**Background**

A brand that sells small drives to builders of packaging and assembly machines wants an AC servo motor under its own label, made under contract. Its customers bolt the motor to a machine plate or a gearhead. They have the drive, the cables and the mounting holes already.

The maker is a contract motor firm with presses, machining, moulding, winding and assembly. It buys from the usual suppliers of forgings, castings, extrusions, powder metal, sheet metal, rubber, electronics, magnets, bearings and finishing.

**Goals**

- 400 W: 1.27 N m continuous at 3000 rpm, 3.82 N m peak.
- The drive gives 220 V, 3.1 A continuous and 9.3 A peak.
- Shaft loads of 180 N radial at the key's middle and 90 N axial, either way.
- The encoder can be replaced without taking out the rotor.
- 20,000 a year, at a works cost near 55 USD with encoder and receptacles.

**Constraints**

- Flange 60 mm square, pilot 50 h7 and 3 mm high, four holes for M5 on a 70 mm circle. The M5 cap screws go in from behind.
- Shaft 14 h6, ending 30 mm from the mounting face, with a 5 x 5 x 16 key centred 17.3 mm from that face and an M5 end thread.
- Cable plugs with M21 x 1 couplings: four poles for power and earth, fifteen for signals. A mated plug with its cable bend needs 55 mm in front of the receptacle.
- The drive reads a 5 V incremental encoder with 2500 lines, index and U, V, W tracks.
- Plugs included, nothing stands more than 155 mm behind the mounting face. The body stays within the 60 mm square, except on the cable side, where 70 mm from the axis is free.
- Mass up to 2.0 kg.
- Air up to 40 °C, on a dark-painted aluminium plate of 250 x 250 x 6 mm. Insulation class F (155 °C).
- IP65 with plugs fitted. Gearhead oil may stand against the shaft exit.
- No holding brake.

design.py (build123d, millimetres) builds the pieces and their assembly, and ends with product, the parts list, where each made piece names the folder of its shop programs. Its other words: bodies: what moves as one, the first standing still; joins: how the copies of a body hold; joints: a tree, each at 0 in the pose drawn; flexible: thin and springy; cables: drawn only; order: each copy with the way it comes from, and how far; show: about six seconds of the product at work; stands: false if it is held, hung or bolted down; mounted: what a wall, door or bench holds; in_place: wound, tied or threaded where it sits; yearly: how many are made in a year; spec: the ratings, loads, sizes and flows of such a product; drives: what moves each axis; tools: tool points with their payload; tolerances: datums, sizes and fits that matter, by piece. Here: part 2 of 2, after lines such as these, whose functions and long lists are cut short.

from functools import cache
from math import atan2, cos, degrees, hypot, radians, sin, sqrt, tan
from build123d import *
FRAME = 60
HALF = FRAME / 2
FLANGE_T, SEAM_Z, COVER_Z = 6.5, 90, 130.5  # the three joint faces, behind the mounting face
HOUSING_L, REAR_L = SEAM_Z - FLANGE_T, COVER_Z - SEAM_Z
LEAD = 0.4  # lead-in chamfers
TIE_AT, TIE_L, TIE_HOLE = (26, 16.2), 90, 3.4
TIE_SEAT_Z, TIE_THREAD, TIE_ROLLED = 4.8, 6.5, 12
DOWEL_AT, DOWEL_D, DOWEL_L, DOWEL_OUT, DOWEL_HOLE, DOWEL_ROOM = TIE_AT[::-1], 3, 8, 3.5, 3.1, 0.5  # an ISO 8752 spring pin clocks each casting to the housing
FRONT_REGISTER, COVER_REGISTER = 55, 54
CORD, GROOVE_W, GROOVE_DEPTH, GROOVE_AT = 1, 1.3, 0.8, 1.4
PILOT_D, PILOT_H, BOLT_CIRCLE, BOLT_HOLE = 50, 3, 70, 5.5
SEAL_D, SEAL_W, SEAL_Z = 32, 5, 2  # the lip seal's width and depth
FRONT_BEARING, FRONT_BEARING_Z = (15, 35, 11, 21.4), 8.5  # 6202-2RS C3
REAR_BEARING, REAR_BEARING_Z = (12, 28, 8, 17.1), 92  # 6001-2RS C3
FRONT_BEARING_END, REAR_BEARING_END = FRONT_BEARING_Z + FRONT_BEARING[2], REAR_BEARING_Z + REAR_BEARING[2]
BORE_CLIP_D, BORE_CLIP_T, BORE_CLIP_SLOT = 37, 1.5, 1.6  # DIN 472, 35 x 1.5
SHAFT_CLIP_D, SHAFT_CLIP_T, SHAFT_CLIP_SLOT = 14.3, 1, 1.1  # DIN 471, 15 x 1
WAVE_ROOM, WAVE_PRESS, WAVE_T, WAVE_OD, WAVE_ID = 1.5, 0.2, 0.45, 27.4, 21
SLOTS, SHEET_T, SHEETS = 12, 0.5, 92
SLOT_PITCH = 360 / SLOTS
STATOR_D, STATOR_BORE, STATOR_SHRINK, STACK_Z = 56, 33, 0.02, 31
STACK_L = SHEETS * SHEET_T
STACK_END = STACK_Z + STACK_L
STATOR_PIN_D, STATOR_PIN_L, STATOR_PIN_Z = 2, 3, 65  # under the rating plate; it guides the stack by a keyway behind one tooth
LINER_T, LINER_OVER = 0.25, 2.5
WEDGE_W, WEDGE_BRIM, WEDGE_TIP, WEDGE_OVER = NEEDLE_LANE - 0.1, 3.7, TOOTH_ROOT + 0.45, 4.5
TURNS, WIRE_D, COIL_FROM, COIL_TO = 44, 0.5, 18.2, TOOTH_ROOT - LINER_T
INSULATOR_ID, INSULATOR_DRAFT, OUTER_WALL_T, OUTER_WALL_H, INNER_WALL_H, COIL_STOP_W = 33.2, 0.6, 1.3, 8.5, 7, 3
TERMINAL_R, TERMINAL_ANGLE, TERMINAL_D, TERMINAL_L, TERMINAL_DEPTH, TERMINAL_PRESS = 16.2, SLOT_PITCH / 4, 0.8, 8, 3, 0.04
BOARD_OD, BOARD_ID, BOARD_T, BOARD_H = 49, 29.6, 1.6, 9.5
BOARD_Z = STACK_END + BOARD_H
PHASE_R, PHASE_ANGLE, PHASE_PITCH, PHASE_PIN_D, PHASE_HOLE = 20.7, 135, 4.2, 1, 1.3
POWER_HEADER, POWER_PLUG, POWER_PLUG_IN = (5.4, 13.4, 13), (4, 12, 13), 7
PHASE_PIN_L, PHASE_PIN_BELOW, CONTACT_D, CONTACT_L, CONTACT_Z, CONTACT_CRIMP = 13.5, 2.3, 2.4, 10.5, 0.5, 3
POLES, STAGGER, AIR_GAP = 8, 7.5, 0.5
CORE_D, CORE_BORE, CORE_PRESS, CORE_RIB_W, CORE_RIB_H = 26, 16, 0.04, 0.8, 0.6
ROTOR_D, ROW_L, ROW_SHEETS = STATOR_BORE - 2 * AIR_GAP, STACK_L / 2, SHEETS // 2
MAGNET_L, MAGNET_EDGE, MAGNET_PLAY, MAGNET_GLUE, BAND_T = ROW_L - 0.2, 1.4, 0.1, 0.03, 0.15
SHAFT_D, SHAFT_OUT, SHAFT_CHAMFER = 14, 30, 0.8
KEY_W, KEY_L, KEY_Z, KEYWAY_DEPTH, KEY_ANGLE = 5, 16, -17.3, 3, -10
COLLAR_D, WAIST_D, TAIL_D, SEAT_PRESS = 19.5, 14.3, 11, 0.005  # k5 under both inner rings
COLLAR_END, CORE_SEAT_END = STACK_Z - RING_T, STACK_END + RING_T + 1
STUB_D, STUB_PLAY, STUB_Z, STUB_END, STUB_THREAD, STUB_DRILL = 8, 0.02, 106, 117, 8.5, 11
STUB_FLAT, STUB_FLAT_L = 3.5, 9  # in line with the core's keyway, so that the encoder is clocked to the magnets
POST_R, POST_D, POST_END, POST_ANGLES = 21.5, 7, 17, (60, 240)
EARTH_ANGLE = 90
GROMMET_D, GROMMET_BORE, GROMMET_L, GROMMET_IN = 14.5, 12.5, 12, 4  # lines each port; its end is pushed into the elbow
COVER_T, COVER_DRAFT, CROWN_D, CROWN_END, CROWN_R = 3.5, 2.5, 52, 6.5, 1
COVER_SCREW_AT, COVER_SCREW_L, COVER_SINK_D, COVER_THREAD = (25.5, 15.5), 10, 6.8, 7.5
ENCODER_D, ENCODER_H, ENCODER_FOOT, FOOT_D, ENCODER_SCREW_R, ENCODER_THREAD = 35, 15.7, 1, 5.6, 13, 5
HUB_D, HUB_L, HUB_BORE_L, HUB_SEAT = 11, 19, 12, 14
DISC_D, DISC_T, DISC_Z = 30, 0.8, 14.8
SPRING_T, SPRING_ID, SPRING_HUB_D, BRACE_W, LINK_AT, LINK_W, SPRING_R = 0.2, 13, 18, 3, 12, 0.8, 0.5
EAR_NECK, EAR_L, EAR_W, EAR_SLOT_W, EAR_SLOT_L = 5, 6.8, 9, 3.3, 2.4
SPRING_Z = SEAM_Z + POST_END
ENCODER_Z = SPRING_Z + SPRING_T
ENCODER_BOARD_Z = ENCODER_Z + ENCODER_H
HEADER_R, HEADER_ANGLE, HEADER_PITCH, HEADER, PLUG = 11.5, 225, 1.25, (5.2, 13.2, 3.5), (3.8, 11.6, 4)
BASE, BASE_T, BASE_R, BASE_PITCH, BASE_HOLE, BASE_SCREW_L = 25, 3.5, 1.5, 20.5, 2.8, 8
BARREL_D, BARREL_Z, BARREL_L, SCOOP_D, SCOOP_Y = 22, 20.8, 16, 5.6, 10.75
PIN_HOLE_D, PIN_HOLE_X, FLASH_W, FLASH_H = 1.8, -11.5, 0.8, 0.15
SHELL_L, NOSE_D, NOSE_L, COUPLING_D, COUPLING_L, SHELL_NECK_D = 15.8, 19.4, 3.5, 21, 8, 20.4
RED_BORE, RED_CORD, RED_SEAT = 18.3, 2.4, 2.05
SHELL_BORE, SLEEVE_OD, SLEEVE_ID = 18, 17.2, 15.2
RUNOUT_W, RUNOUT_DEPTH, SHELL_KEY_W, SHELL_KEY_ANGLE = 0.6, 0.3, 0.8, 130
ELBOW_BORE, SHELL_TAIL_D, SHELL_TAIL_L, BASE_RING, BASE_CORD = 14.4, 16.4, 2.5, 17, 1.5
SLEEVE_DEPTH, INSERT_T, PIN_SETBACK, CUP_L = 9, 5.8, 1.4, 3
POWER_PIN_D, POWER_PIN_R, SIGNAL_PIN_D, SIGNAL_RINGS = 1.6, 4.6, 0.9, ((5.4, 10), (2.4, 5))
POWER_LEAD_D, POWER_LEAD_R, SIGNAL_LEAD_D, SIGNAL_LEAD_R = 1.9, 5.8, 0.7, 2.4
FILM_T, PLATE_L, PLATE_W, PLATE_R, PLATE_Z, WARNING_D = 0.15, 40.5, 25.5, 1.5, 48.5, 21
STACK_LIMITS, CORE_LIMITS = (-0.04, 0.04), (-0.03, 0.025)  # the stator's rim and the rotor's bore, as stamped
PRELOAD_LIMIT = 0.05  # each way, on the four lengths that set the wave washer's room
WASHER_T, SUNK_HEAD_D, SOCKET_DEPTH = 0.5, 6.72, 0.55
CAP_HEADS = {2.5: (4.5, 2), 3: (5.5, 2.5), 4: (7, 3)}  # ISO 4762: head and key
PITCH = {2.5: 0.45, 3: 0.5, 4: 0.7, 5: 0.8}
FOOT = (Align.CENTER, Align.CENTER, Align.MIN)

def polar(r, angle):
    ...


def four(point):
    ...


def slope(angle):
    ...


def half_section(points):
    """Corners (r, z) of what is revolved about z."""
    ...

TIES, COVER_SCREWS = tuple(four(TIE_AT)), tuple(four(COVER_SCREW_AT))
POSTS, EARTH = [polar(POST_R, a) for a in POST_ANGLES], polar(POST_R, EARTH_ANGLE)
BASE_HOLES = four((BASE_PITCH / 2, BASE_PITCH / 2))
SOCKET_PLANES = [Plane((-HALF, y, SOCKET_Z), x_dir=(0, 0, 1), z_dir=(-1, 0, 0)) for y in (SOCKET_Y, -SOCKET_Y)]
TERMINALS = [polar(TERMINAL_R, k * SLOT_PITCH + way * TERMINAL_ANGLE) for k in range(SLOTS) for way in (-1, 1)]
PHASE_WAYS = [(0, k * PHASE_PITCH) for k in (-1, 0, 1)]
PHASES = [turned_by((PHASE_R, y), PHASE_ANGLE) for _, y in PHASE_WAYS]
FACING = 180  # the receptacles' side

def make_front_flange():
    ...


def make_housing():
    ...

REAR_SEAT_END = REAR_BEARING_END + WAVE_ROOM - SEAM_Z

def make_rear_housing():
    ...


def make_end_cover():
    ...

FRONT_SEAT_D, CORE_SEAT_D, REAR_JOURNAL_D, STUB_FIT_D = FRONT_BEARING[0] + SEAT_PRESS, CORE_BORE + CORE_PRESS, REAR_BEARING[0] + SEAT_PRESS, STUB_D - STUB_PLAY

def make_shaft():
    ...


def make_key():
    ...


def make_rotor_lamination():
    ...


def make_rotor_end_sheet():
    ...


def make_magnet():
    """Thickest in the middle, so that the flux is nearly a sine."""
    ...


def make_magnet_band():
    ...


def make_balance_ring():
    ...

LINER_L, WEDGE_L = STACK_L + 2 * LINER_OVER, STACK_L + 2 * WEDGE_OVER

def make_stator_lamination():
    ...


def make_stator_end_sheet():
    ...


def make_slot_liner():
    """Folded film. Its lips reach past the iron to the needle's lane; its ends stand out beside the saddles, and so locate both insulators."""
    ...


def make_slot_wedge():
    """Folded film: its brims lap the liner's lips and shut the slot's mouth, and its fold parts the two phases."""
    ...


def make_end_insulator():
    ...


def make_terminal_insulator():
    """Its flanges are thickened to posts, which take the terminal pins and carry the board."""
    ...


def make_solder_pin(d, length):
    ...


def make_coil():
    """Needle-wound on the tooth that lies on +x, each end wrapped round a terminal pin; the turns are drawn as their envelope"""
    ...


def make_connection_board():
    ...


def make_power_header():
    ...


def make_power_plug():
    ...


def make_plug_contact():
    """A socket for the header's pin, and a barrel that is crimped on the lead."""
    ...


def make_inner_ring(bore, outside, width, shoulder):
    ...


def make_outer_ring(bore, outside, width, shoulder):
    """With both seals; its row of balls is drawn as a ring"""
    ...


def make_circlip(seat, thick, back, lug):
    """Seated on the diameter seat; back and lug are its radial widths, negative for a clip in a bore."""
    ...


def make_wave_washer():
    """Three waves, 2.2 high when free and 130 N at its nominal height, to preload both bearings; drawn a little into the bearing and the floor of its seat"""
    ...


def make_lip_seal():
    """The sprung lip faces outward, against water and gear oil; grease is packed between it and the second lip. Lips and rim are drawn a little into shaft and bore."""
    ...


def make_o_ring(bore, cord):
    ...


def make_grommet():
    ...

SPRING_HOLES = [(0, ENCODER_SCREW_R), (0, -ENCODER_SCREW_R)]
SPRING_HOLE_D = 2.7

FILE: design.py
def encoder_spring_blank():
    with BuildSketch() as blank:
        Rectangle(2 * LINK_AT + LINK_W, 2 * LINK_AT + LINK_W)
        with Locations(*SPRING_HOLES):
            Circle(FOOT_D / 2)
        Rectangle(2 * POST_R, EAR_NECK)
        with PolarLocations(POST_R, 2):
            RectangleRounded(EAR_L, EAR_W, 1.2)
        fillet(blank.vertices().filter_by(lambda v: abs(v.X) < LINK_AT + LINK_W or abs(v.Y) < EAR_NECK / 2 + 0.1), SPRING_R)
    return blank.sketch


def encoder_spring_windows():
    """They leave a hub with four braces, and a square of thin links between the braces' tips."""
    with BuildSketch() as windows:
        Rectangle(2 * LINK_AT - LINK_W, 2 * LINK_AT - LINK_W)
        Circle(SPRING_HUB_D / 2, mode=Mode.SUBTRACT)
        for angle in (45, -45):
            Rectangle(4 * LINK_AT, BRACE_W, rotation=angle, mode=Mode.SUBTRACT)
        with Locations(*SPRING_HOLES):
            Circle(FOOT_D / 2, mode=Mode.SUBTRACT)
        fillet(windows.vertices(), SPRING_R)
    return windows.sketch


def make_encoder_spring():
    """Stiff about the axis, soft along and across it, so that the encoder follows the shaft's runout; the slots in its ears trim the zero."""
    with BuildPart() as spring:
        with BuildSketch():
            add(encoder_spring_blank())
            add(encoder_spring_windows(), mode=Mode.SUBTRACT)
            Circle(SPRING_ID / 2, mode=Mode.SUBTRACT)
            with Locations(*SPRING_HOLES):
                Circle(SPRING_HOLE_D / 2, mode=Mode.SUBTRACT)
            with PolarLocations(POST_R, 2):
                SlotCenterToCenter(EAR_SLOT_L, EAR_SLOT_W, rotation=90, mode=Mode.SUBTRACT)
        extrude(amount=SPRING_T)
    return spring.part


def make_encoder_body():
    r, floor = ENCODER_D / 2, STUB_Z + DISC_Z - ENCODER_Z - 0.8
    with BuildPart() as body:
        revolve(half_section([(HUB_D / 2 + 0.05, ENCODER_FOOT), (r, ENCODER_FOOT, 0.8), (r, ENCODER_H), (r - 1.5, ENCODER_H), (r - 1.5, floor), (HUB_D / 2 + 0.05, floor)]), Axis.Z)
        with Locations(*SPRING_HOLES):
            Cylinder(FOOT_D / 2, ENCODER_FOOT, align=FOOT)
            Cylinder(2.5 / 2, ENCODER_THREAD, align=FOOT, mode=Mode.SUBTRACT)
    return body.part


def make_encoder_hub():
    """Hollow shaft with the code disc, whose index and commutation tracks are set to the flat in its bore."""
    r, bore, head, hole = HUB_D / 2, STUB_D / 2, 7.6 / 2, 4.5 / 2
    with BuildPart() as hub:
        revolve(half_section([(bore + 0.3, 0), (r, 0), (r, DISC_Z), (DISC_D / 2, DISC_Z), (DISC_D / 2, DISC_Z + DISC_T), (r, DISC_Z + DISC_T), (r, HUB_L), (head, HUB_L), (head, HUB_SEAT), (hole, HUB_SEAT),
                              (hole, HUB_BORE_L), (bore, HUB_BORE_L), (bore, 0.3)]), Axis.Z)
        flat, start = -STUB_FLAT - STUB_PLAY / 2, STUB_END - STUB_FLAT_L - STUB_Z + 0.5
        extrude(half_section([(-bore, start), (flat, start + 1), (flat, HUB_BORE_L), (-bore, HUB_BORE_L)]), STUB_D / 4, both=True)
    return hub.part


def make_encoder_board():
    """With its line driver, capacitors, trimmers and the keyed header, which lies on +x."""
    with BuildPart() as board:
        with BuildSketch():
            Circle(ENCODER_D / 2)
            Circle(HUB_D / 2 + 1.5, mode=Mode.SUBTRACT)
        extrude(amount=BOARD_T)
        with Locations((0, 0, BOARD_T)):
            for angle, size in ((180, (4, 10, 1.7)), (75, (3.2, 6, 2.5)), (120, (2.8, 3.5, 1.9)), (240, (3, 3, 1.5)), (265, (3, 3, 1.5)), (290, (3, 3, 1.5))):
                with PolarLocations(HEADER_R + 0.5, 1, angle):
                    Box(*size, align=FOOT)
            with Locations((HEADER_R, 0)):
                Box(*HEADER, align=FOOT)
        with Locations((HEADER_R, 0, BOARD_T + 1)):
            add(make_encoder_plug(), mode=Mode.SUBTRACT)
    return board.part


def make_encoder_plug():
    with BuildPart() as plug:
        Box(*PLUG, align=FOOT)
        with Locations((PLUG[0] / 2, 0)):
            Box(0.8, 2, PLUG[2], align=FOOT)
    return plug.part


LUG_REACH, LUG_T, LUG_BARREL_D, LUG_BARREL_L = 8.5, 0.6, 3.2, 4


def make_earth_terminal():
    with BuildPart() as lug:
        with BuildSketch():
            Circle(3)
            Rectangle(LUG_REACH - LUG_BARREL_L + 0.5, 2.6, align=(Align.MIN, Align.CENTER))
            Circle(1.6, mode=Mode.SUBTRACT)
        extrude(amount=LUG_T)
        with Locations(Plane((LUG_REACH, 0, LUG_BARREL_D / 2 + 0.1), z_dir=(-1, 0, 0))):
            Cylinder(LUG_BARREL_D / 2, LUG_BARREL_L, align=FOOT)
            Cylinder(POWER_LEAD_D / 2, LUG_BARREL_L - 1, align=FOOT, mode=Mode.SUBTRACT)
    return lug.part


# ---- Receptacles

BARREL_PLANE = Plane((-BARREL_L, 0, BARREL_Z), x_dir=(0, 0, 1), z_dir=(-1, 0, 0))  # on the barrel's end, looking out of it
POWER_PINS = four(polar(POWER_PIN_R, 45))
SIGNAL_PINS = [polar(r, k * 360 / count) for r, count in SIGNAL_RINGS for k in range(count)]
INSERT_BACK = SHELL_L - SLEEVE_DEPTH - INSERT_T
COUPLING_SPAN = (SHELL_L - NOSE_L - COUPLING_L, SHELL_L - NOSE_L)


def knee(r, fullness):
    """The outer corner of an elbow, between a tube along z and one along x."""
    arc, corner = [(0, 1, 1), (1, 1, sqrt(0.5)), (1, 0, 1)], [(1, 0, 1), (1, 1, fullness), (0, 1, 1)]
    faces = [Face.make_bezier_surface([[(r * w * a, way * r * y, r * w * b) for a, b, _ in corner] for w, y, _ in arc], [[p * q for _, _, q in corner] for _, _, p in arc]) for way in (1, -1)]
    for tip in ((r, 0, 0), (0, 0, r)):
        faces.append(Face(Wire([Edge.make_three_point_arc((0, r, 0), tip, (0, -r, 0)), Edge.make_line((0, -r, 0), (0, r, 0))])))
    return Solid(Shell(faces)).fix()


@cache
def make_elbow():
    r, bore = BARREL_D / 2, ELBOW_BORE / 2
    with BuildPart() as elbow:
        Cylinder(r, BARREL_Z, align=FOOT)
        with BuildSketch(BARREL_PLANE):
            Circle(r)
        extrude(amount=-BARREL_L)
        with Locations((0, 0, BARREL_Z)):
            add(knee(r, 3))
        # scoops that let a key reach the front screws, the parting ribs of barrel and stem, and the hole of the shell's locking pin
        with BuildSketch(Plane.XZ):
            with Locations((-BARREL_L, BARREL_Z)):
                Rectangle(BARREL_L + 2, FLASH_W, align=(Align.MIN, Align.CENTER))
            Rectangle(FLASH_W, BARREL_Z - r, align=(Align.CENTER, Align.MIN))
        extrude(amount=r + FLASH_H, both=True)
        with Locations(*[(-BASE_PITCH / 2, y) for y in (SCOOP_Y, -SCOOP_Y)]):
            Cylinder(SCOOP_D / 2, BARREL_Z + r, align=FOOT, mode=Mode.SUBTRACT)
        with Locations((PIN_HOLE_X, 0, BARREL_Z + r)):
            Cylinder(PIN_HOLE_D / 2, 1.4, mode=Mode.SUBTRACT)
        with BuildSketch():
            RectangleRounded(BASE, BASE, BASE_R)
            with Locations(*BASE_HOLES):
                Circle(BASE_HOLE / 2, mode=Mode.SUBTRACT)
        extrude(amount=BASE_T)
        # cable way, the shell's seat and the groove for the base seal
        Cylinder(bore, BARREL_Z + 4, align=FOOT, mode=Mode.SUBTRACT)
        with BuildSketch(BARREL_PLANE):
            Circle(bore + 0.1)
        extrude(amount=-BARREL_L - 4, mode=Mode.SUBTRACT)
        with BuildSketch(BARREL_PLANE):
            Circle(SHELL_TAIL_D / 2)
        extrude(amount=-SHELL_TAIL_L, mode=Mode.SUBTRACT)
        with BuildSketch():
            Circle((BASE_RING + BASE_CORD) / 2 + 1)
            Circle((BASE_RING + BASE_CORD) / 2 - 1, mode=Mode.SUBTRACT)
        extrude(amount=0.76 * BASE_CORD, mode=Mode.SUBTRACT)
    return elbow.part


@cache
def make_shell():
    """Its coupling thread is drawn plain, at the major diameter"""
    crest, nose, neck, (first, last) = COUPLING_D / 2, NOSE_D / 2, SHELL_NECK_D / 2, COUPLING_SPAN
    runout = [(neck, first - 0.5 - RUNOUT_W), (neck - RUNOUT_DEPTH, first - 0.5 - RUNOUT_W), (neck - RUNOUT_DEPTH, first - 0.5)]
    with BuildPart() as shell:
        revolve(half_section([(ELBOW_BORE / 2, -SHELL_TAIL_L), (SHELL_TAIL_D / 2, -SHELL_TAIL_L), (SHELL_TAIL_D / 2, 0), (RED_BORE / 2, 0), (RED_BORE / 2, RED_SEAT), (neck, RED_SEAT), *runout, (crest, first),
                              (crest, last - 0.4), (nose, last + 0.4), (nose, SHELL_L, 0.4), (SHELL_BORE / 2, SHELL_L), (SHELL_BORE / 2, SHELL_L - SLEEVE_DEPTH), (SLEEVE_OD / 2, SHELL_L - SLEEVE_DEPTH),
                              (SLEEVE_OD / 2, INSERT_BACK), (ELBOW_BORE / 2, INSERT_BACK)]), Axis.Z)
        # key between the shell and the insert's sleeve
        with BuildSketch(Plane.XY.offset(SHELL_L)):
            with PolarLocations(SLEEVE_OD / 2, 1, SHELL_KEY_ANGLE):
                Rectangle((SHELL_BORE - SLEEVE_OD) / 2 + 0.1, SHELL_KEY_W, align=(Align.MIN, Align.CENTER))
        extrude(amount=-SLEEVE_DEPTH)
    return shell.part


def make_insert(pins, pin_d):
    with BuildPart() as insert:
        with BuildSketch(Plane.XY.offset(INSERT_BACK)):
            Circle(SLEEVE_OD / 2)
            with Locations(*pins):
                Circle(pin_d / 2, mode=Mode.SUBTRACT)
        extrude(amount=INSERT_T)
        # sleeve round the pins, with the key that clocks the plug
        with BuildSketch(Plane.XY.offset(SHELL_L - SLEEVE_DEPTH)):
            Circle(SLEEVE_ID / 2 + 1)
            Circle(SLEEVE_ID / 2, mode=Mode.SUBTRACT)
            with Locations((0, SLEEVE_ID / 2)):
                Rectangle(1.6, 1.6)
        extrude(amount=SLEEVE_DEPTH)
    return insert.part


def make_pin(d):
    """With a crimp barrel behind the insert."""
    r, cup, tip = d / 2, d / 2 + 0.3, SHELL_L - PIN_SETBACK
    with BuildPart() as pin:
        revolve(half_section([(0, INSERT_BACK - CUP_L), (cup, INSERT_BACK - CUP_L), (cup, INSERT_BACK), (r, INSERT_BACK), (r, tip, 0.8 * r), (0, tip)]), Axis.Z)
    return pin.part


# ---- Labels and screws

def make_rating_plate():
    with BuildPart() as plate:
        with BuildSketch():
            RectangleRounded(PLATE_L, PLATE_W, PLATE_R)
        extrude(amount=FILM_T)
    return plate.part


def make_warning_label():
    with BuildPart() as label:
        Cylinder(WARNING_D / 2, FILM_T, align=FOOT)
    return label.part


def cap_head(d):
    r = CAP_HEADS[d][0] / 2
    return [(r, 0), (r, 0.9 * d), (r - 0.08 * d, d), (0, d)]


def screw_shank(d, length):
    return [(0, -length), (0.38 * d, -length), (d / 2, 0.12 * d - length), (d / 2, 0)]


def make_cap_screw(d, length):
    with BuildPart() as screw:
        revolve(half_section(screw_shank(d, length) + cap_head(d)), Axis.Z)
        with BuildSketch(Plane.XY.offset(d)):
            RegularPolygon(CAP_HEADS[d][1] / 2, 6, major_radius=False)
        extrude(amount=-SOCKET_DEPTH * d, mode=Mode.SUBTRACT)
    return screw.part


def make_tie_screw():
    return make_cap_screw(3, TIE_L)


def make_pan_screw(d, length):
    """ISO 7045."""
    head, high = {2.5: (5, 2.1), 3: (5.6, 2.4)}[d]
    with BuildPart() as screw:
        revolve(half_section(screw_shank(d, length) + [(head / 2, 0), (head / 2, high, 0.55 * high), (0, high)]), Axis.Z)
        with BuildSketch(Plane.XY.offset(high)):
            for angle in (0, 90):
                Rectangle(d, d / 4, rotation=angle)
        extrude(amount=-0.55 * high, mode=Mode.SUBTRACT)
    return screw.part


def make_countersunk_screw(length):
    """ISO 10642 M3."""
    with BuildPart() as screw:
        revolve(half_section([(0, -length), (1.2, -length), (1.5, 0.3 - length), (1.5, 1.5 - SUNK_HEAD_D / 2), (SUNK_HEAD_D / 2, 0), (0, 0)]), Axis.Z)
        with BuildSketch():
            RegularPolygon(1, 6, major_radius=False)
        extrude(amount=-1.3, mode=Mode.SUBTRACT)
    return screw.part


def make_spring_pin():
    with BuildPart() as pin:
        with BuildSketch():
            Circle(DOWEL_D / 2)
            Circle(0.3 * DOWEL_D, mode=Mode.SUBTRACT)
        extrude(amount=DOWEL_L)
        chamfer(pin.edges().filter_by(GeomType.CIRCLE).group_by(SortBy.RADIUS)[-1], LEAD)
        Box(DOWEL_D, 0.3, DOWEL_L, align=(Align.MIN, Align.CENTER, Align.MIN), mode=Mode.SUBTRACT)
    return pin.part


def make_stator_pin():
    with BuildPart() as pin:
        Cylinder(STATOR_PIN_D / 2, STATOR_PIN_L, align=FOOT)
        chamfer(pin.edges().filter_by(GeomType.CIRCLE), 0.2)
    return pin.part


def make_washer():
    """DIN 137 for M3; its wave is drawn flat"""
    with BuildPart() as washer:
        with BuildSketch():
            Circle(7 / 2)
            Circle(3.2 / 2, mode=Mode.SUBTRACT)
        extrude(amount=WASHER_T)
    return washer.part


# ---- Places: the motor lies on its side, with the mounting face at x = 0

MOTOR = Plane((0, 0, HALF), x_dir=(0, 1, 0), z_dir=(1, 0, 0)).location
FLIP = Rot(180, 0, 0)


def at(z, turn=0.0, xy=(0, 0)):
    return MOTOR * Pos(*xy, z) * Rot(0, 0, turn)


def on_side(z):
    return MOTOR * Plane((-HALF, 0, z), x_dir=(0, 0, 1), z_dir=(-1, 0, 0)).location


POWER, SIGNAL = (at(SEAM_Z) * plane.location for plane in SOCKET_PLANES)
MOUTH = BARREL_PLANE.location
ROWS = [(STACK_Z + row * (STACK_L - MAGNET_L), KEY_ANGLE + (row - 0.5) * STAGGER) for row in (0, 1)]
CORE_PLACES = [at(STACK_Z, KEY_ANGLE), at(STACK_END, KEY_ANGLE) * FLIP]
GROOVE_MIDDLE = GROOVE_AT + GROOVE_W / 2
LUG_PLACE = at(SPRING_Z, EARTH_ANGLE + 96, EARTH)
HEADER_PLACE = at(BOARD_Z + BOARD_T, PHASE_ANGLE) * Pos(PHASE_R, 0, 0)
POWER_PLUG_PLACE = HEADER_PLACE * Pos(0, 0, POWER_HEADER[2] - POWER_PLUG_IN)
PLUG_PLACE = at(ENCODER_BOARD_Z + BOARD_T + 1, HEADER_ANGLE) * Pos(HEADER_R, 0, 0)

if __name__ == "__main__":
    stator_lamination, rotor_lamination, rotor_end_sheet = make_stator_lamination(), make_rotor_lamination(), make_rotor_end_sheet()
    liner, wedge, coil, terminal_pin = make_slot_liner(), make_slot_wedge(), make_coil(), make_solder_pin(TERMINAL_D, TERMINAL_L)
    header_pin, plug_contact = make_solder_pin(PHASE_PIN_D, PHASE_PIN_L), make_plug_contact()
    magnet, balance_ring, spring_pin, grommet = make_magnet(), make_balance_ring(), make_spring_pin(), make_grommet()
    base_ring, red_ring = make_o_ring(BASE_RING, BASE_CORD), make_o_ring(RED_BORE, RED_CORD)
    power_pin, signal_pin, washer = make_pin(POWER_PIN_D), make_pin(SIGNAL_PIN_D), make_washer()
    tie_screw, base_screw, cover_screw = make_tie_screw(), make_cap_screw(2.5, BASE_SCREW_L), make_countersunk_screw(COVER_SCREW_L)
    encoder_screw, spring_screw = make_pan_screw(2.5, 4), make_pan_screw(3, 6)
    assembly = Compound(children=[
        at(FLANGE_T) * make_housing(),  # Housing-1
        at(0) * make_front_flange(),  # Front flange-1
        at(SEAM_Z) * make_rear_housing(),  # Rear housing-1
        at(COVER_Z) * make_end_cover(),  # End cover-1
        *[at(TIE_SEAT_Z, 0, p) * FLIP * tie_screw for p in TIES],  # Tie screw
        *[at(COVER_Z + COVER_T - (COVER_SINK_D - SUNK_HEAD_D) / 2, 0, p) * cover_screw for p in COVER_SCREWS],  # Cover screw
        *[at(z, 0, DOWEL_AT) * spring_pin for z in (FLANGE_T - DOWEL_OUT, SEAM_Z + DOWEL_OUT - DOWEL_L)],  # Spring pin
        on_side(STATOR_PIN_Z) * FLIP * make_stator_pin(),  # Stator pin-1
        at(FLANGE_T + GROOVE_MIDDLE) * make_o_ring(FRONT_REGISTER - 2 * CORD, CORD),  # Front O-ring-1
        at(COVER_Z - GROOVE_MIDDLE) * make_o_ring(COVER_REGISTER - 2 * CORD, CORD),  # Body O-ring-1
        at(SEAM_Z - GROOVE_MIDDLE) * make_o_ring(STATOR_D - 2 * CORD, CORD),  # Seam O-ring-1
        at(SEAL_Z) * make_lip_seal(),  # Lip seal-1
        *[at(STACK_Z + k * SHEET_T) * stator_lamination for k in range(SHEETS - 1)],  # Stator lamination
        at(STACK_END - SHEET_T) * make_stator_end_sheet(),  # Stator end sheet-1
        *[at(STACK_Z - LINER_OVER, (k + 0.5) * SLOT_PITCH) * liner for k in range(SLOTS)],  # Slot liner
        at(STACK_Z) * FLIP * make_end_insulator(),  # End insulator-1
        at(STACK_END) * make_terminal_insulator(),  # Terminal insulator-1
        *[at(STACK_END + INNER_WALL_H - TERMINAL_DEPTH, 0, p) * terminal_pin for p in TERMINALS],  # Terminal pin
        *[at(STACK_Z, k * SLOT_PITCH) * coil for k in range(SLOTS)],  # Coil
        *[at(STACK_Z - WEDGE_OVER, (k + 0.5) * SLOT_PITCH) * wedge for k in range(SLOTS)],  # Slot wedge
        at(BOARD_Z) * make_connection_board(),  # Connection board-1
        HEADER_PLACE * make_power_header(),  # Power header-1
        *[HEADER_PLACE * Pos(*p, -PHASE_PIN_BELOW) * header_pin for p in PHASE_WAYS],  # Header pin
        POWER_PLUG_PLACE * make_power_plug(),  # Power plug-1

        *[POWER_PLUG_PLACE * Pos(*p, CONTACT_Z) * plug_contact for p in PHASE_WAYS],  # Plug contact
        at(0, KEY_ANGLE) * make_shaft(),  # Shaft-1
        at(KEY_Z, KEY_ANGLE) * Plane((KEYWAY_DEPTH - SHAFT_D / 2, 0, 0), x_dir=(0, 0, 1), z_dir=(-1, 0, 0)).location * make_key(),  # Key-1
        *[core * Pos(0, 0, k * SHEET_T) * rotor_lamination for core in CORE_PLACES for k in range(ROW_SHEETS - 1)],  # Rotor lamination
        *[core * Pos(0, 0, ROW_L - SHEET_T) * rotor_end_sheet for core in CORE_PLACES],  # Rotor end sheet
        *[at(z, turn + k * 360 / POLES) * magnet for z, turn in ROWS for k in range(POLES)],  # Magnet
        at(STACK_Z) * make_magnet_band(),  # Magnet band-1
        *[at(z, KEY_ANGLE) * balance_ring for z in (COLLAR_END, STACK_END)],  # Balance ring
        at(FRONT_BEARING_Z) * make_inner_ring(*FRONT_BEARING),  # Front inner ring-1
        at(FRONT_BEARING_Z) * make_outer_ring(*FRONT_BEARING),  # Front outer ring-1
        at(REAR_BEARING_Z) * make_inner_ring(*REAR_BEARING),  # Rear inner ring-1
        at(REAR_BEARING_Z) * make_outer_ring(*REAR_BEARING),  # Rear outer ring-1
        at(FRONT_BEARING_END, 90) * make_circlip(BORE_CLIP_D, BORE_CLIP_T, -3.4, -5.4),  # Bore circlip-1
        at(FRONT_BEARING_Z - SHAFT_CLIP_T, 90) * make_circlip(SHAFT_CLIP_D, SHAFT_CLIP_T, 2.2, 3.6),  # Shaft circlip-1
        at(REAR_BEARING_END) * make_wave_washer(),  # Wave washer-1
        *[socket * Pos(0, 0, GROMMET_IN - GROMMET_L) * grommet for socket in (POWER, SIGNAL)],  # Grommet
        LUG_PLACE * make_earth_terminal(),  # Earth terminal-1
        at(SPRING_Z + LUG_T, 0, EARTH) * washer,  # Earth lock washer-1
        at(SPRING_Z + LUG_T + WASHER_T, 0, EARTH) * spring_screw,  # Earth screw-1
        at(SPRING_Z, POST_ANGLES[0]) * make_encoder_spring(),  # Encoder spring-1
        *[at(SPRING_Z, POST_ANGLES[0]) * Pos(*p) * FLIP * encoder_screw for p in SPRING_HOLES],  # Encoder screw
        *[at(ENCODER_Z, 0, p) * washer for p in POSTS],  # Spring lock washer
        *[at(ENCODER_Z + WASHER_T, 0, p) * spring_screw for p in POSTS],  # Spring screw
        at(ENCODER_Z, POST_ANGLES[0]) * make_encoder_body(),  # Encoder body-1
        at(STUB_Z, KEY_ANGLE) * make_encoder_hub(),  # Encoder hub-1
        at(ENCODER_BOARD_Z, HEADER_ANGLE) * make_encoder_board(),  # Encoder board-1
        at(STUB_Z + HUB_SEAT) * make_cap_screw(4, 10),  # Hub screw-1
        PLUG_PLACE * make_encoder_plug(),  # Encoder plug-1
        POWER * make_elbow(),  # Power elbow-1
        POWER * MOUTH * make_shell(),  # Power shell-1
        POWER * MOUTH * make_insert(POWER_PINS, POWER_PIN_D),  # Power insert-1
        *[POWER * MOUTH * Pos(*p) * power_pin for p in POWER_PINS],  # Power pin
        SIGNAL * make_elbow(),  # Signal elbow-1
        SIGNAL * MOUTH * make_shell(),  # Signal shell-1
        SIGNAL * MOUTH * make_insert(SIGNAL_PINS, SIGNAL_PIN_D),  # Signal insert-1
        *[SIGNAL * MOUTH * Pos(*p) * signal_pin for p in SIGNAL_PINS],  # Signal pin
        *[socket * MOUTH * Pos(0, 0, RED_SEAT / 2) * red_ring for socket in (POWER, SIGNAL)],  # Red ring
        *[socket * Pos(0, 0, 0.38 * BASE_CORD) * base_ring for socket in (POWER, SIGNAL)],  # Base O-ring
        *[socket * Pos(*p, BASE_T) * base_screw for socket in (POWER, SIGNAL) for p in BASE_HOLES],  # Base screw
        on_side(PLATE_Z) * make_rating_plate(),  # Rating plate-1
        on_side(WARNING_D / 2) * make_warning_label(),  # Warning label-1
    ])

BLACK = "#2b2d30 paint"
POWER_UNIT = "right-angle circular receptacle M21 x 1, 4 pins, 250 V 15 A, IP65, supplied with crimped leads, all rated to 125 C"
SIGNAL_UNIT = "right-angle circular receptacle M21 x 1, 15 pins, 50 V 2 A, IP65, supplied with crimped leads, all rated to 125 C"
HEADER_UNIT = "keyed board header, 3 ways, 4.2 mm pitch, 600 V 10 A"
PLUG_UNIT = "keyed wire-to-board plug with crimp contacts, 3 ways, 4.2 mm pitch, 600 V 10 A"
SLOT_FILM = f"DMD slot insulation (polyester film between two fleeces) {LINER_T} mm, class F 155 C"
ENCODER_UNIT = f"incremental optical encoder, 35 mm, 8 mm hollow shaft with flat, 2500 lines with UVW for {POLES} poles, 5 V 0.2 A, rated to 120 C"


def copies(name, count, first=1):
    return [f"{name}-{k}" for k in range(first, first + count)]


def put(names, side=1, travel=30):
    """A step of the assembly along the motor's axis: side 1 comes from the rear, -1 from the front."""
    return {"put": [names] if isinstance(names, str) else names, "from": [side, 0, 0], "travel": travel}


def put_across(names, angle, travel=20):
    return {"put": [names] if isinstance(names, str) else names, "from": [0, *polar(1, angle)], "travel": travel}


def stacked(sheets, side=1):
    return [put(name, side, 5) for name in sheets]


def spot(xy, z):
    return Vector(z, xy[0], xy[1] + HALF)


def lead(d, colour, corners, radius):
    """A wire along corners, each rounded with the radius."""
    through = [(corners[0], (corners[1] - corners[0]).normalized())]
    for a, b, c in zip(corners, corners[1:], corners[2:]):
        into, out = (b - a).normalized(), (c - b).normalized()
        back = max(radius * slope(into.get_angle(out) / 2), 0.2)
        through += [(b - into * back, into), (b + out * back, out)]
    through.append((corners[-1], through[-1][1]))
    return {"d": d, "finish": f"{colour} plastic", "through": [["frame", list(p), list(way)] for p, way in through]}


def up_the_elbow(socket, pin):
    """Corners from the cable port to a pin's crimp barrel."""
    cup, stem = (socket * MOUTH * Pos(*pin, INSERT_BACK - CUP_L)).position, 0.6 * pin[0]
    return [(socket * Pos(stem, pin[1], 0)).position, (socket * Pos(stem, pin[1], BARREL_Z + pin[0])).position, cup]


def phase_lead(way, pin, colour):
    """One bend from the plug into the port, which lies beside it."""
    out_of_plug = [(POWER_PLUG_PLACE * Pos(*PHASE_WAYS[way], z)).position for z in (CONTACT_Z + CONTACT_L - 1, POWER_PLUG[2] + POWER_LEAD_R + 1.2)]
    return lead(POWER_LEAD_D, colour, [*out_of_plug, *up_the_elbow(POWER, pin)[1:]], POWER_LEAD_R)


def earth_lead(pin):
    barrel = [(LUG_PLACE * Pos(LUG_REACH + x, 0, LUG_BARREL_D / 2 + 0.1)).position for x in (-1, 6)]
    return lead(POWER_LEAD_D, "green", [*barrel, *up_the_elbow(POWER, pin)], POWER_LEAD_R)


def encoder_lead(k, pin):
    across, along = (k % 2 - 0.5) * HEADER_PITCH, (k // 2 - 3.5) * HEADER_PITCH
    start, down = ((PLUG_PLACE * Pos(x, along, PLUG[2])).position for x in (across, POST_R - HEADER_R - 1 - across))
    crest, (port, knee_at, cup) = COVER_Z + 2.5 - across, up_the_elbow(SIGNAL, pin)
    colour = ("red", "black", "blue", "orange", "purple", "brown", "grey", "white")[k // 2]
    return lead(SIGNAL_LEAD_D, colour, [start, Vector(crest, start.Y, start.Z), Vector(crest, down.Y, down.Z), Vector(port.X, down.Y, down.Z), port, knee_at, cup], SIGNAL_LEAD_R)


def thread(size, start, end, male=False):
    return {"male": male, "d": size, "pitch": PITCH[size], "from": list(start), "to": list(end)}


def fit(d, z, size):
    """The limits of a round face about a piece's own axis."""
    return {"at": [0, 0, z], "d": d, "size": size}


def preload_face(d, z):
    return {"at": [0, d / 2, z], "place": PRELOAD_LIMIT}


STATOR_SHEETS = copies("Stator lamination", SHEETS - 1) + ["Stator end sheet-1"]
CORES = [copies("Rotor lamination", ROW_SHEETS - 1, 1 + row * (ROW_SHEETS - 1)) + [f"Rotor end sheet-{row + 1}"] for row in (0, 1)]
COILS, LINERS, WEDGES, MAGNETS = copies("Coil", SLOTS), copies("Slot liner", SLOTS), copies("Slot wedge", SLOTS), copies("Magnet", 2 * POLES)
TERMINAL_PINS, INSULATORS = copies("Terminal pin", len(TERMINALS)), ["End insulator-1", "Terminal insulator-1"]
HEADER_PINS, PLUG_CONTACTS = copies("Header pin", len(PHASES)), copies("Plug contact", len(PHASES))
POWER_PARTS = ["Power elbow-1", "Power shell-1", "Power insert-1", *copies("Power pin", len(POWER_PINS))]
SIGNAL_PARTS = ["Signal elbow-1", "Signal shell-1", "Signal insert-1", *copies("Signal pin", len(SIGNAL_PINS))]
PIN_OF_WAY = (10, 2, 11, 3, 1, 4, 12, 5, 0, 6, 14, 13, 9, 7, 8)  # the signal pin that each way of the encoder's plug is wired to

product = {
    "name": "AC servo motor, 400 W, 60 mm flange",
    "yearly": 20000,
    "pieces": {
        "Housing": {"folder": "housing", "material": "aluminium 6063-T6", "finish": BLACK},
        "Front flange": {"folder": "front_flange", "material": "aluminium A380", "finish": BLACK, "inside": "aluminium"},  # the mounting face and the pilot are bare too
        "Rear housing": {"folder": "rear_housing", "material": "aluminium A380", "finish": BLACK, "threads": [thread(3, (*p, 0), (*p, TIE_THREAD)) for p in TIES]},
        "End cover": {"folder": "end_cover", "material": "aluminium A380", "finish": BLACK},
        "Shaft": {"folder": "shaft", "material": "steel C45", "finish": "steel"},
        "Stator lamination": {"folder": "stator_lamination", "material": "electrical steel M400-50A", "finish": "steel"},
        "Stator end sheet": {"folder": "stator_end_sheet", "material": "electrical steel M400-50A", "finish": "steel"},
        "Rotor lamination": {"folder": "rotor_lamination", "material": "electrical steel M400-50A", "finish": "steel"},
        "Rotor end sheet": {"folder": "rotor_end_sheet", "material": "electrical steel M400-50A", "finish": "steel"},
        "Balance ring": {"folder": "balance_ring", "material": "brass C260", "finish": "brass"},
        "End insulator": {"folder": "end_insulator", "material": "PPS-GF40", "finish": "#d8c98a plastic"},
        "Terminal insulator": {"folder": "terminal_insulator", "material": "PPS-GF40", "finish": "#d8c98a plastic"},
        "Connection board": {"folder": "connection_board", "material": "FR4", "finish": "green plastic"},
        "Encoder spring": {"folder": "encoder_spring", "material": "stainless spring steel 301", "finish": "stainless steel", "flexible": True},
        "Tie screw": {"folder": "tie_screw", "material": "bolt steel 23MnB4", "finish": "blackened steel", "threads": [thread(3, (0, 0, TIE_ROLLED - TIE_L), (0, 0, -TIE_L), True)]},
        "Rating plate": {"folder": "rating_plate", "material": "PET", "finish": "white plastic"},
        "Warning label": {"folder": "warning_label", "material": "PET", "finish": "#e0302c plastic"},
        "Coil": {"bought": f"enamelled copper winding wire {WIRE_D} mm, class F, 5.4 m for {TURNS} turns", "material": "copper", "finish": "copper", "grams": 9.7},
        "Slot liner": {"bought": f"{SLOT_FILM}, creased as a slot liner, {LINER_L:g} long", "material": "PET", "finish": "white plastic", "grams": 0.4},
        "Slot wedge": {"bought": f"{SLOT_FILM}, formed as a slot wedge, {WEDGE_L:g} long", "material": "PET", "finish": "white plastic", "grams": 0.3},
        "Terminal pin": {"bought": f"bobbin terminal pin {TERMINAL_D} x {TERMINAL_L}, knurled, tinned", "material": "phosphor bronze", "finish": "tin", "grams": 0.04},
        "Power header": {"bought": HEADER_UNIT, "material": "PPS-GF40", "finish": "black plastic", "grams": 1},
        "Header pin": {"bought": HEADER_UNIT, "material": "brass C260", "finish": "tin", "grams": 0.1},
        "Power plug": {"bought": PLUG_UNIT, "material": "PPS-GF40", "finish": "white plastic", "grams": 0.7},
        "Plug contact": {"bought": PLUG_UNIT, "material": "phosphor bronze", "finish": "tin", "grams": 0.2},
        "Spring pin": {"bought": f"spring pin ISO 8752 {DOWEL_D} x {DOWEL_L}", "material": "spring steel", "finish": "blackened steel", "grams": 0.3},
        "Stator pin": {"bought": f"ISO2338 {STATOR_PIN_D}x{STATOR_PIN_L}"},
        "Magnet": {"bought": "neodymium arc magnet N42UH, nickel-plated, 22.8 x 10 x 3", "material": "steel", "finish": "nickel", "grams": 4.3},
        "Magnet band": {"bought": "aramid roving with epoxy", "finish": "#c9a93c plastic", "flexible": True, "grams": 1},  # flexible while it is wound, hard once cured
        "Front inner ring": {"bought": "BEARING 6202"},
        "Front outer ring": {"bought": "BEARING 6202"},
        "Rear inner ring": {"bought": "BEARING 6001"},
        "Rear outer ring": {"bought": "BEARING 6001"},
        "Bore circlip": {"bought": "circlip DIN 472 35 x 1.5", "material": "spring steel", "finish": "blackened steel", "flexible": True, "grams": 3.5},
        "Shaft circlip": {"bought": "circlip DIN 471 15 x 1", "material": "spring steel", "finish": "blackened steel", "flexible": True, "grams": 0.7},
        "Wave washer": {"bought": "wave spring washer for bearing 6001, 21 x 27.4 x 0.45, free height 2.2, 130 N", "material": "spring steel", "finish": "blackened steel", "flexible": True, "grams": 0.9},
        "Key": {"bought": "parallel key DIN 6885 A 5 x 5 x 16", "material": "steel C45", "finish": "steel", "grams": 3},
        "Lip seal": {"bought": "radial shaft seal 15 x 32 x 5, two lips, NBR", "material": "rubber NBR", "finish": "black rubber", "grams": 4},
        "Body O-ring": {"bought": "ORING 52x1"},
        "Front O-ring": {"bought": "ORING 53x1"},
        "Seam O-ring": {"bought": "ORING 54x1"},
        "Base O-ring": {"bought": "ORING 17x1.5"},
        "Red ring": {"bought": "ORING 18.3x2.4", "finish": "#e0302c rubber"},
        "Grommet": {"bought": f"silicone sleeve {GROMMET_BORE} x {GROMMET_D}, {GROMMET_L} long", "material": "silicone", "finish": "black rubber", "grams": 0.6},
        "Earth terminal": {"bought": "ring terminal M3, 0.75 mm2", "material": "copper", "finish": "tin", "grams": 0.4},
        "Encoder body": {"bought": ENCODER_UNIT, "material": "aluminium 6061-T6", "finish": "aluminium", "grams": 32, "threads": [thread(2.5, (*p, 0), (*p, ENCODER_THREAD)) for p in SPRING_HOLES]},
        "Encoder hub": {"bought": ENCODER_UNIT, "material": "stainless steel 303", "finish": "stainless steel", "grams": 9},
        "Encoder board": {"bought": ENCODER_UNIT, "material": "FR4", "finish": "green plastic", "grams": 4},
        "Encoder plug": {"bought": "keyed wire-to-board plug, 2 x 8 ways, 1.25 mm pitch", "material": "PA6-GF30", "finish": "white plastic", "grams": 0.3},
        "Power elbow": {"bought": POWER_UNIT, "material": "zinc", "finish": BLACK, "grams": 44},
        "Power shell": {"bought": POWER_UNIT, "material": "brass C360", "finish": "nickel", "grams": 14},
        "Power insert": {"bought": POWER_UNIT, "material": "PA6-GF30 V0", "finish": "#2f7fc4 plastic", "grams": 3},
        "Power pin": {"bought": POWER_UNIT, "material": "brass C360", "finish": "silver", "grams": 0.4},
        "Signal elbow": {"bought": SIGNAL_UNIT, "material": "zinc", "finish": BLACK, "grams": 44},
        "Signal shell": {"bought": SIGNAL_UNIT, "material": "brass C360", "finish": "nickel", "grams": 14},
        "Signal insert": {"bought": SIGNAL_UNIT, "material": "PA6-GF30 V0", "finish": "#2f7fc4 plastic", "grams": 3},
        "Signal pin": {"bought": SIGNAL_UNIT, "material": "brass C360", "finish": "silver", "grams": 0.1},
        "Cover screw": {"bought": f"ISO10642 M3x{COVER_SCREW_L}", "finish": "blackened steel"},
        "Base screw": {"bought": f"ISO4762 M2.5x{BASE_SCREW_L}", "finish": "blackened steel"},
        "Hub screw": {"bought": "ISO4762 M4x10"},
        "Encoder screw": {"bought": "ISO7045 M2.5x4"},
        "Spring screw": {"bought": "ISO7045 M3x6"},
        "Spring lock washer": {"bought": "DIN137 M3"},
        "Earth screw": {"bought": "ISO7045 M3x6"},
        "Earth lock washer": {"bought": "DIN137 M3"},
    },
    "bodies": {
        "frame": ["Housing-1"],
        "rotor": ["Shaft-1", "Key-1", *CORES[0], *CORES[1], *MAGNETS, "Magnet band-1", *copies("Balance ring", 2), "Front inner ring-1", "Rear inner ring-1", "Shaft circlip-1", "Encoder hub-1", "Hub screw-1"],
    },
    "joins": [
        # the sheets of each stack are pressed into each other at their pegs
        *[[a, b, "press"] for stack in (STATOR_SHEETS, *CORES) for a, b in zip(stack, stack[1:])],
        # bonded shrink fit: the stack goes into the housing at 130 C, on one-part class F epoxy in the seat, and is cured there on a centring mandrel;
        *[[sheet, "Housing-1", how] for sheet in STATOR_SHEETS for how in ("press", "glue")],
        *[[name, "Shaft-1", "press"] for name in (*CORES[0], *CORES[1], *copies("Balance ring", 2), "Front inner ring-1", "Rear inner ring-1", "Key-1")],
        *[[name, f"Balance ring-{k // POLES + 1}", "glue"] for k, name in enumerate(MAGNETS)],
        *[["Magnet band-1", name, "glue"] for name in MAGNETS],
        *[[name, end, "tie"] for name in COILS for end in INSULATORS],
        *[[liner, name, "glue"] for names in (COILS, WEDGES) for liner, name in zip(LINERS, names)],
        [INSULATORS[0], STATOR_SHEETS[0], "glue"], [INSULATORS[1], STATOR_SHEETS[-1], "glue"],
        *[[pin, other, how] for k, pin in enumerate(TERMINAL_PINS) for other, how in ((INSULATORS[1], "press"), (COILS[k // 2], "solder"), ("Connection board-1", "solder"))],
        *[[pin, other, how] for pin in HEADER_PINS for other, how in (("Power header-1", "press"), ("Connection board-1", "solder"))],
        *[[contact, "Power plug-1", "press"] for contact in PLUG_CONTACTS],
        # the stator pin passes the sealed wall, and gets wicking sealant once the housing has cooled
        *[[name, "Housing-1", "press"] for name in ("Stator pin-1", *copies("Spring pin", 2))],
        ["Lip seal-1", "Front flange-1", "press"],
        ["Bore circlip-1", "Front flange-1", "snap"], ["Shaft circlip-1", "Shaft-1", "snap"],
        ["Grommet-1", "Power elbow-1", "press"], ["Grommet-2", "Signal elbow-1", "press"],
        ["Encoder plug-1", "Encoder board-1", "press"], ["Power plug-1", "Power header-1", "press"],  # held by their friction locks, which aren't drawn
        # thread-locking compound on the screws that have no lock washer; the long tie screws are kept tight by their stretch
        ["Hub screw-1", "Shaft-1", "glue"], *[[name, "Encoder body-1", "glue"] for name in copies("Encoder screw", 2)],
        *[[name, "Rear housing-1", "glue"] for name in (*copies("Base screw", 8), *copies("Cover screw", 4))],
        ["Rating plate-1", "Housing-1", "glue"], ["Warning label-1", "Housing-1", "glue"],
    ],
    "joints": [{"name": "shaft", "type": "hinge", "on": "frame", "moves": "rotor", "at": [0, 0, HALF], "axis": [1, 0, 0]}],
    # all twelve coils drive all sixteen magnets, with 29 V per 1000 rpm and 0.48 N m per ampere; one of each is named
    "drives": [{"joint": "shaft", "by": ["Coil-1", "Magnet-1"], "rated": 1.27, "peak": 3.82, "speed": 3000 * 6, "brake": False}],
    "tools": [{"on": "Shaft-1", "at": [KEY_Z, 0, HALF], "payload_kg": 18}],
    # Supply, from a drive in a cabinet of its own, which also holds the fuses, the current and overload limits and the stop circuit:
    # U, V, W: 220 V, 3.1 A, 9.3 A peak; power receptacle, three double-insulated leads of 0.75 mm2, keyed plug, header on the connection board, twelve coils in star.
    # Earth: the power receptacle's fourth pin, to a ring terminal under its own screw in the rear housing.
    # Encoder: 5 V, 0.2 A, 0 V, screen and the pairs A, B, Z, U, V, W; signal receptacle, fifteen wires, plug on the encoder's board.
    "cables": [
        phase_lead(0, POWER_PINS[0], "red"), phase_lead(1, POWER_PINS[2], "white"), phase_lead(2, POWER_PINS[3], "black"), earth_lead(POWER_PINS[1]),
        *[encoder_lead(way, SIGNAL_PINS[pin]) for way, pin in enumerate(PIN_OF_WAY)],
    ],
    "order": [
        {"group": "terminals", "steps": [{"put": INSULATORS[1:]}, put(TERMINAL_PINS, 1, 5)]},
        {"group": "board", "steps": [{"put": ["Connection board-1"]}, put(["Power header-1", *HEADER_PINS], 1, 5)]},
        {"group": "stator", "steps": [
            {"put": STATOR_SHEETS[:1]}, *stacked(STATOR_SHEETS[1:]), put(LINERS, 1, 55), put(INSULATORS[0], -1, 10), put("@terminals", 1, 10),
            *[{"put": [name], "in_place": "wound"} for name in COILS], put(WEDGES, -1, 65), put("@board", 1, 10)]},
        *[{"group": f"core {row + 1}", "steps": [{"put": core[:1]}, *stacked(core[1:], 1 - 2 * row)]} for row, core in enumerate(CORES)],
        {"group": "rotor", "steps": [
            {"put": ["Shaft-1"]}, put("Balance ring-1", 1, 90), put("@core 1", 1, 90), put("@core 2", 1, 70),
            *[put_across(name, ROWS[k // POLES][1] + k * 360 / POLES) for k, name in enumerate(MAGNETS)],
            put("Balance ring-2", 1, 45), {"put": ["Magnet band-1"], "in_place": "wound"}, put(["Rear inner ring-1", "Rear outer ring-1"], 1, 30)]},
        {"group": "front end", "steps": [
            {"put": ["Front flange-1"]}, put(["Front inner ring-1", "Front outer ring-1"], 1, 20), put("Bore circlip-1", 1, 10), put("Front O-ring-1", 1, 20),
            put("@rotor", 1, 60), put("Shaft circlip-1", -1, 45), put("Lip seal-1", -1, 45)]},
        {"group": "rear end", "steps": [{"put": ["Rear housing-1"]}, put("Wave washer-1", -1, 20), put("Seam O-ring-1", -1, 10)]},
        {"group": "encoder", "steps": [{"put": ["Encoder body-1", "Encoder hub-1", "Encoder board-1"]}, put("Encoder spring-1", -1, 10), put(copies("Encoder screw", 2), -1, 10)]},
        {"group": "power receptacle", "steps": [{"put": POWER_PARTS}, put("Red ring-1", -1, 20), put_across("Base O-ring-1", 0, 5), put_across("Grommet-1", 0, 10)]},
        {"group": "signal receptacle", "steps": [{"put": SIGNAL_PARTS}, put("Red ring-2", -1, 20), put_across("Base O-ring-2", 0, 5), put_across("Grommet-2", 0, 10)]},
        {"group": "cover", "steps": [{"put": ["End cover-1"]}, put("Body O-ring-1", -1, 10)]},
        {"put": ["Housing-1"]}, put_across("Stator pin-1", FACING, 10), put("Spring pin-1", -1, 10), put("Spring pin-2", 1, 10),
        put("@stator", 1, 75), put("@front end", -1, 120), put("@rear end", 1, 35), put(copies("Tie screw", 4), -1, 105),
        # plug and earth terminal pass through the port on their leads, and are fitted while the room is still empty
        put_across("@power receptacle", FACING), put(["Power plug-1", *PLUG_CONTACTS], 1, 40), put("Earth terminal-1", 1, 35), put("Earth lock washer-1", 1, 35), put("Earth screw-1", 1, 40),
        put_across(copies("Base screw", 4), FACING, 40),
        put("@encoder", 1, 35), put("Hub screw-1", 1, 30), put_across("@signal receptacle", FACING), put("Encoder plug-1", 1, 15), put_across(copies("Base screw", 4, 5), FACING, 40),
        # direct current holds the rotor on a pole while the encoder is read and its zero is trimmed
        put(copies("Spring lock washer", 2), 1, 35), put(copies("Spring screw", 2), 1, 40), put("@cover", 1, 15), put(copies("Cover screw", 4), 1, 15),
        put_across("Key-1", FACING + KEY_ANGLE), put_across(["Rating plate-1", "Warning label-1"], FACING),
    ],
    "show": [{"move": {"shaft": 90}, "seconds": 0.7}, {"move": {"shaft": 270}, "seconds": 0.8}, {"move": {"shaft": 0}, "seconds": 1}, {"move": {"shaft": 1800}, "seconds": 3.5, "steady": True}],
    # stator and rotor core stay tight when hot, the bearings keep their fits and preload, and shaft end and pilot have the interface's limits
    "tolerances": {
        "Housing": {"datums": [[0, HALF - 1, 0], [0, STATOR_D / 2, HOUSING_L / 2]], "features": [fit(STATOR_D, HOUSING_L / 2, "JS7"), preload_face(FRAME - 2, HOUSING_L)]},
        "Front flange": {"datums": [[0, HALF - 1, FLANGE_T], [0, FRONT_REGISTER / 2, FLANGE_T + 1]], "features": [fit(PILOT_D, -PILOT_H / 2, "h7"), preload_face(SEAL_D, FRONT_BEARING_Z)]},
        "Rear housing": {"datums": [[0, HALF - 1, 0], [0, STATOR_D / 2, -1]], "features": [preload_face(WAVE_ID, REAR_SEAT_END)]},
        "Shaft": {"datums": [[0, COLLAR_D / 2 - 1, FRONT_BEARING_END], [0, FRONT_SEAT_D / 2, FRONT_BEARING_END - 1]],
                  "features": [fit(SHAFT_D, KEY_Z, "h6"), fit(FRONT_SEAT_D, FRONT_BEARING_END - 1, "js5"), fit(CORE_SEAT_D, STACK_Z + ROW_L, "js6"), fit(REAR_JOURNAL_D, REAR_BEARING_END - 1, "js5"),
                               preload_face(WAIST_D - 1, REAR_BEARING_Z)]},
        **{name: {"features": [fit(STATOR_D + STATOR_SHRINK, SHEET_T / 2, STACK_LIMITS)]} for name in ("Stator lamination", "Stator end sheet")},
        **{name: {"features": [fit(CORE_BORE, SHEET_T / 2, CORE_LIMITS)]} for name in ("Rotor lamination", "Rotor end sheet")},
    },
    "stands": False,
    "mounted": ["Front flange-1"],
    "spec": {
        "size": [SHAFT_OUT + COVER_Z + CROWN_END, FRAME + BARREL_Z + RED_BORE / 2 + RED_CORD, FRAME],
        "grams": 1700,
        "volts": 220, "watts": 400, "ip": 65,
        "mates": [["Front flange-1", f"PCD {BOLT_CIRCLE}"], ["Shaft-1", "M5"]],
        "loads": [{"on": "Shaft-1", "newtons": 180, "way": [0, 0, -1], "at": [KEY_Z, 0, HALF]}, {"on": "Shaft-1", "newtons": 90, "way": [1, 0, 0], "at": [-SHAFT_OUT, 0, HALF]}, {"joint": "shaft", "newton_metres": 3.82}],
    },
}
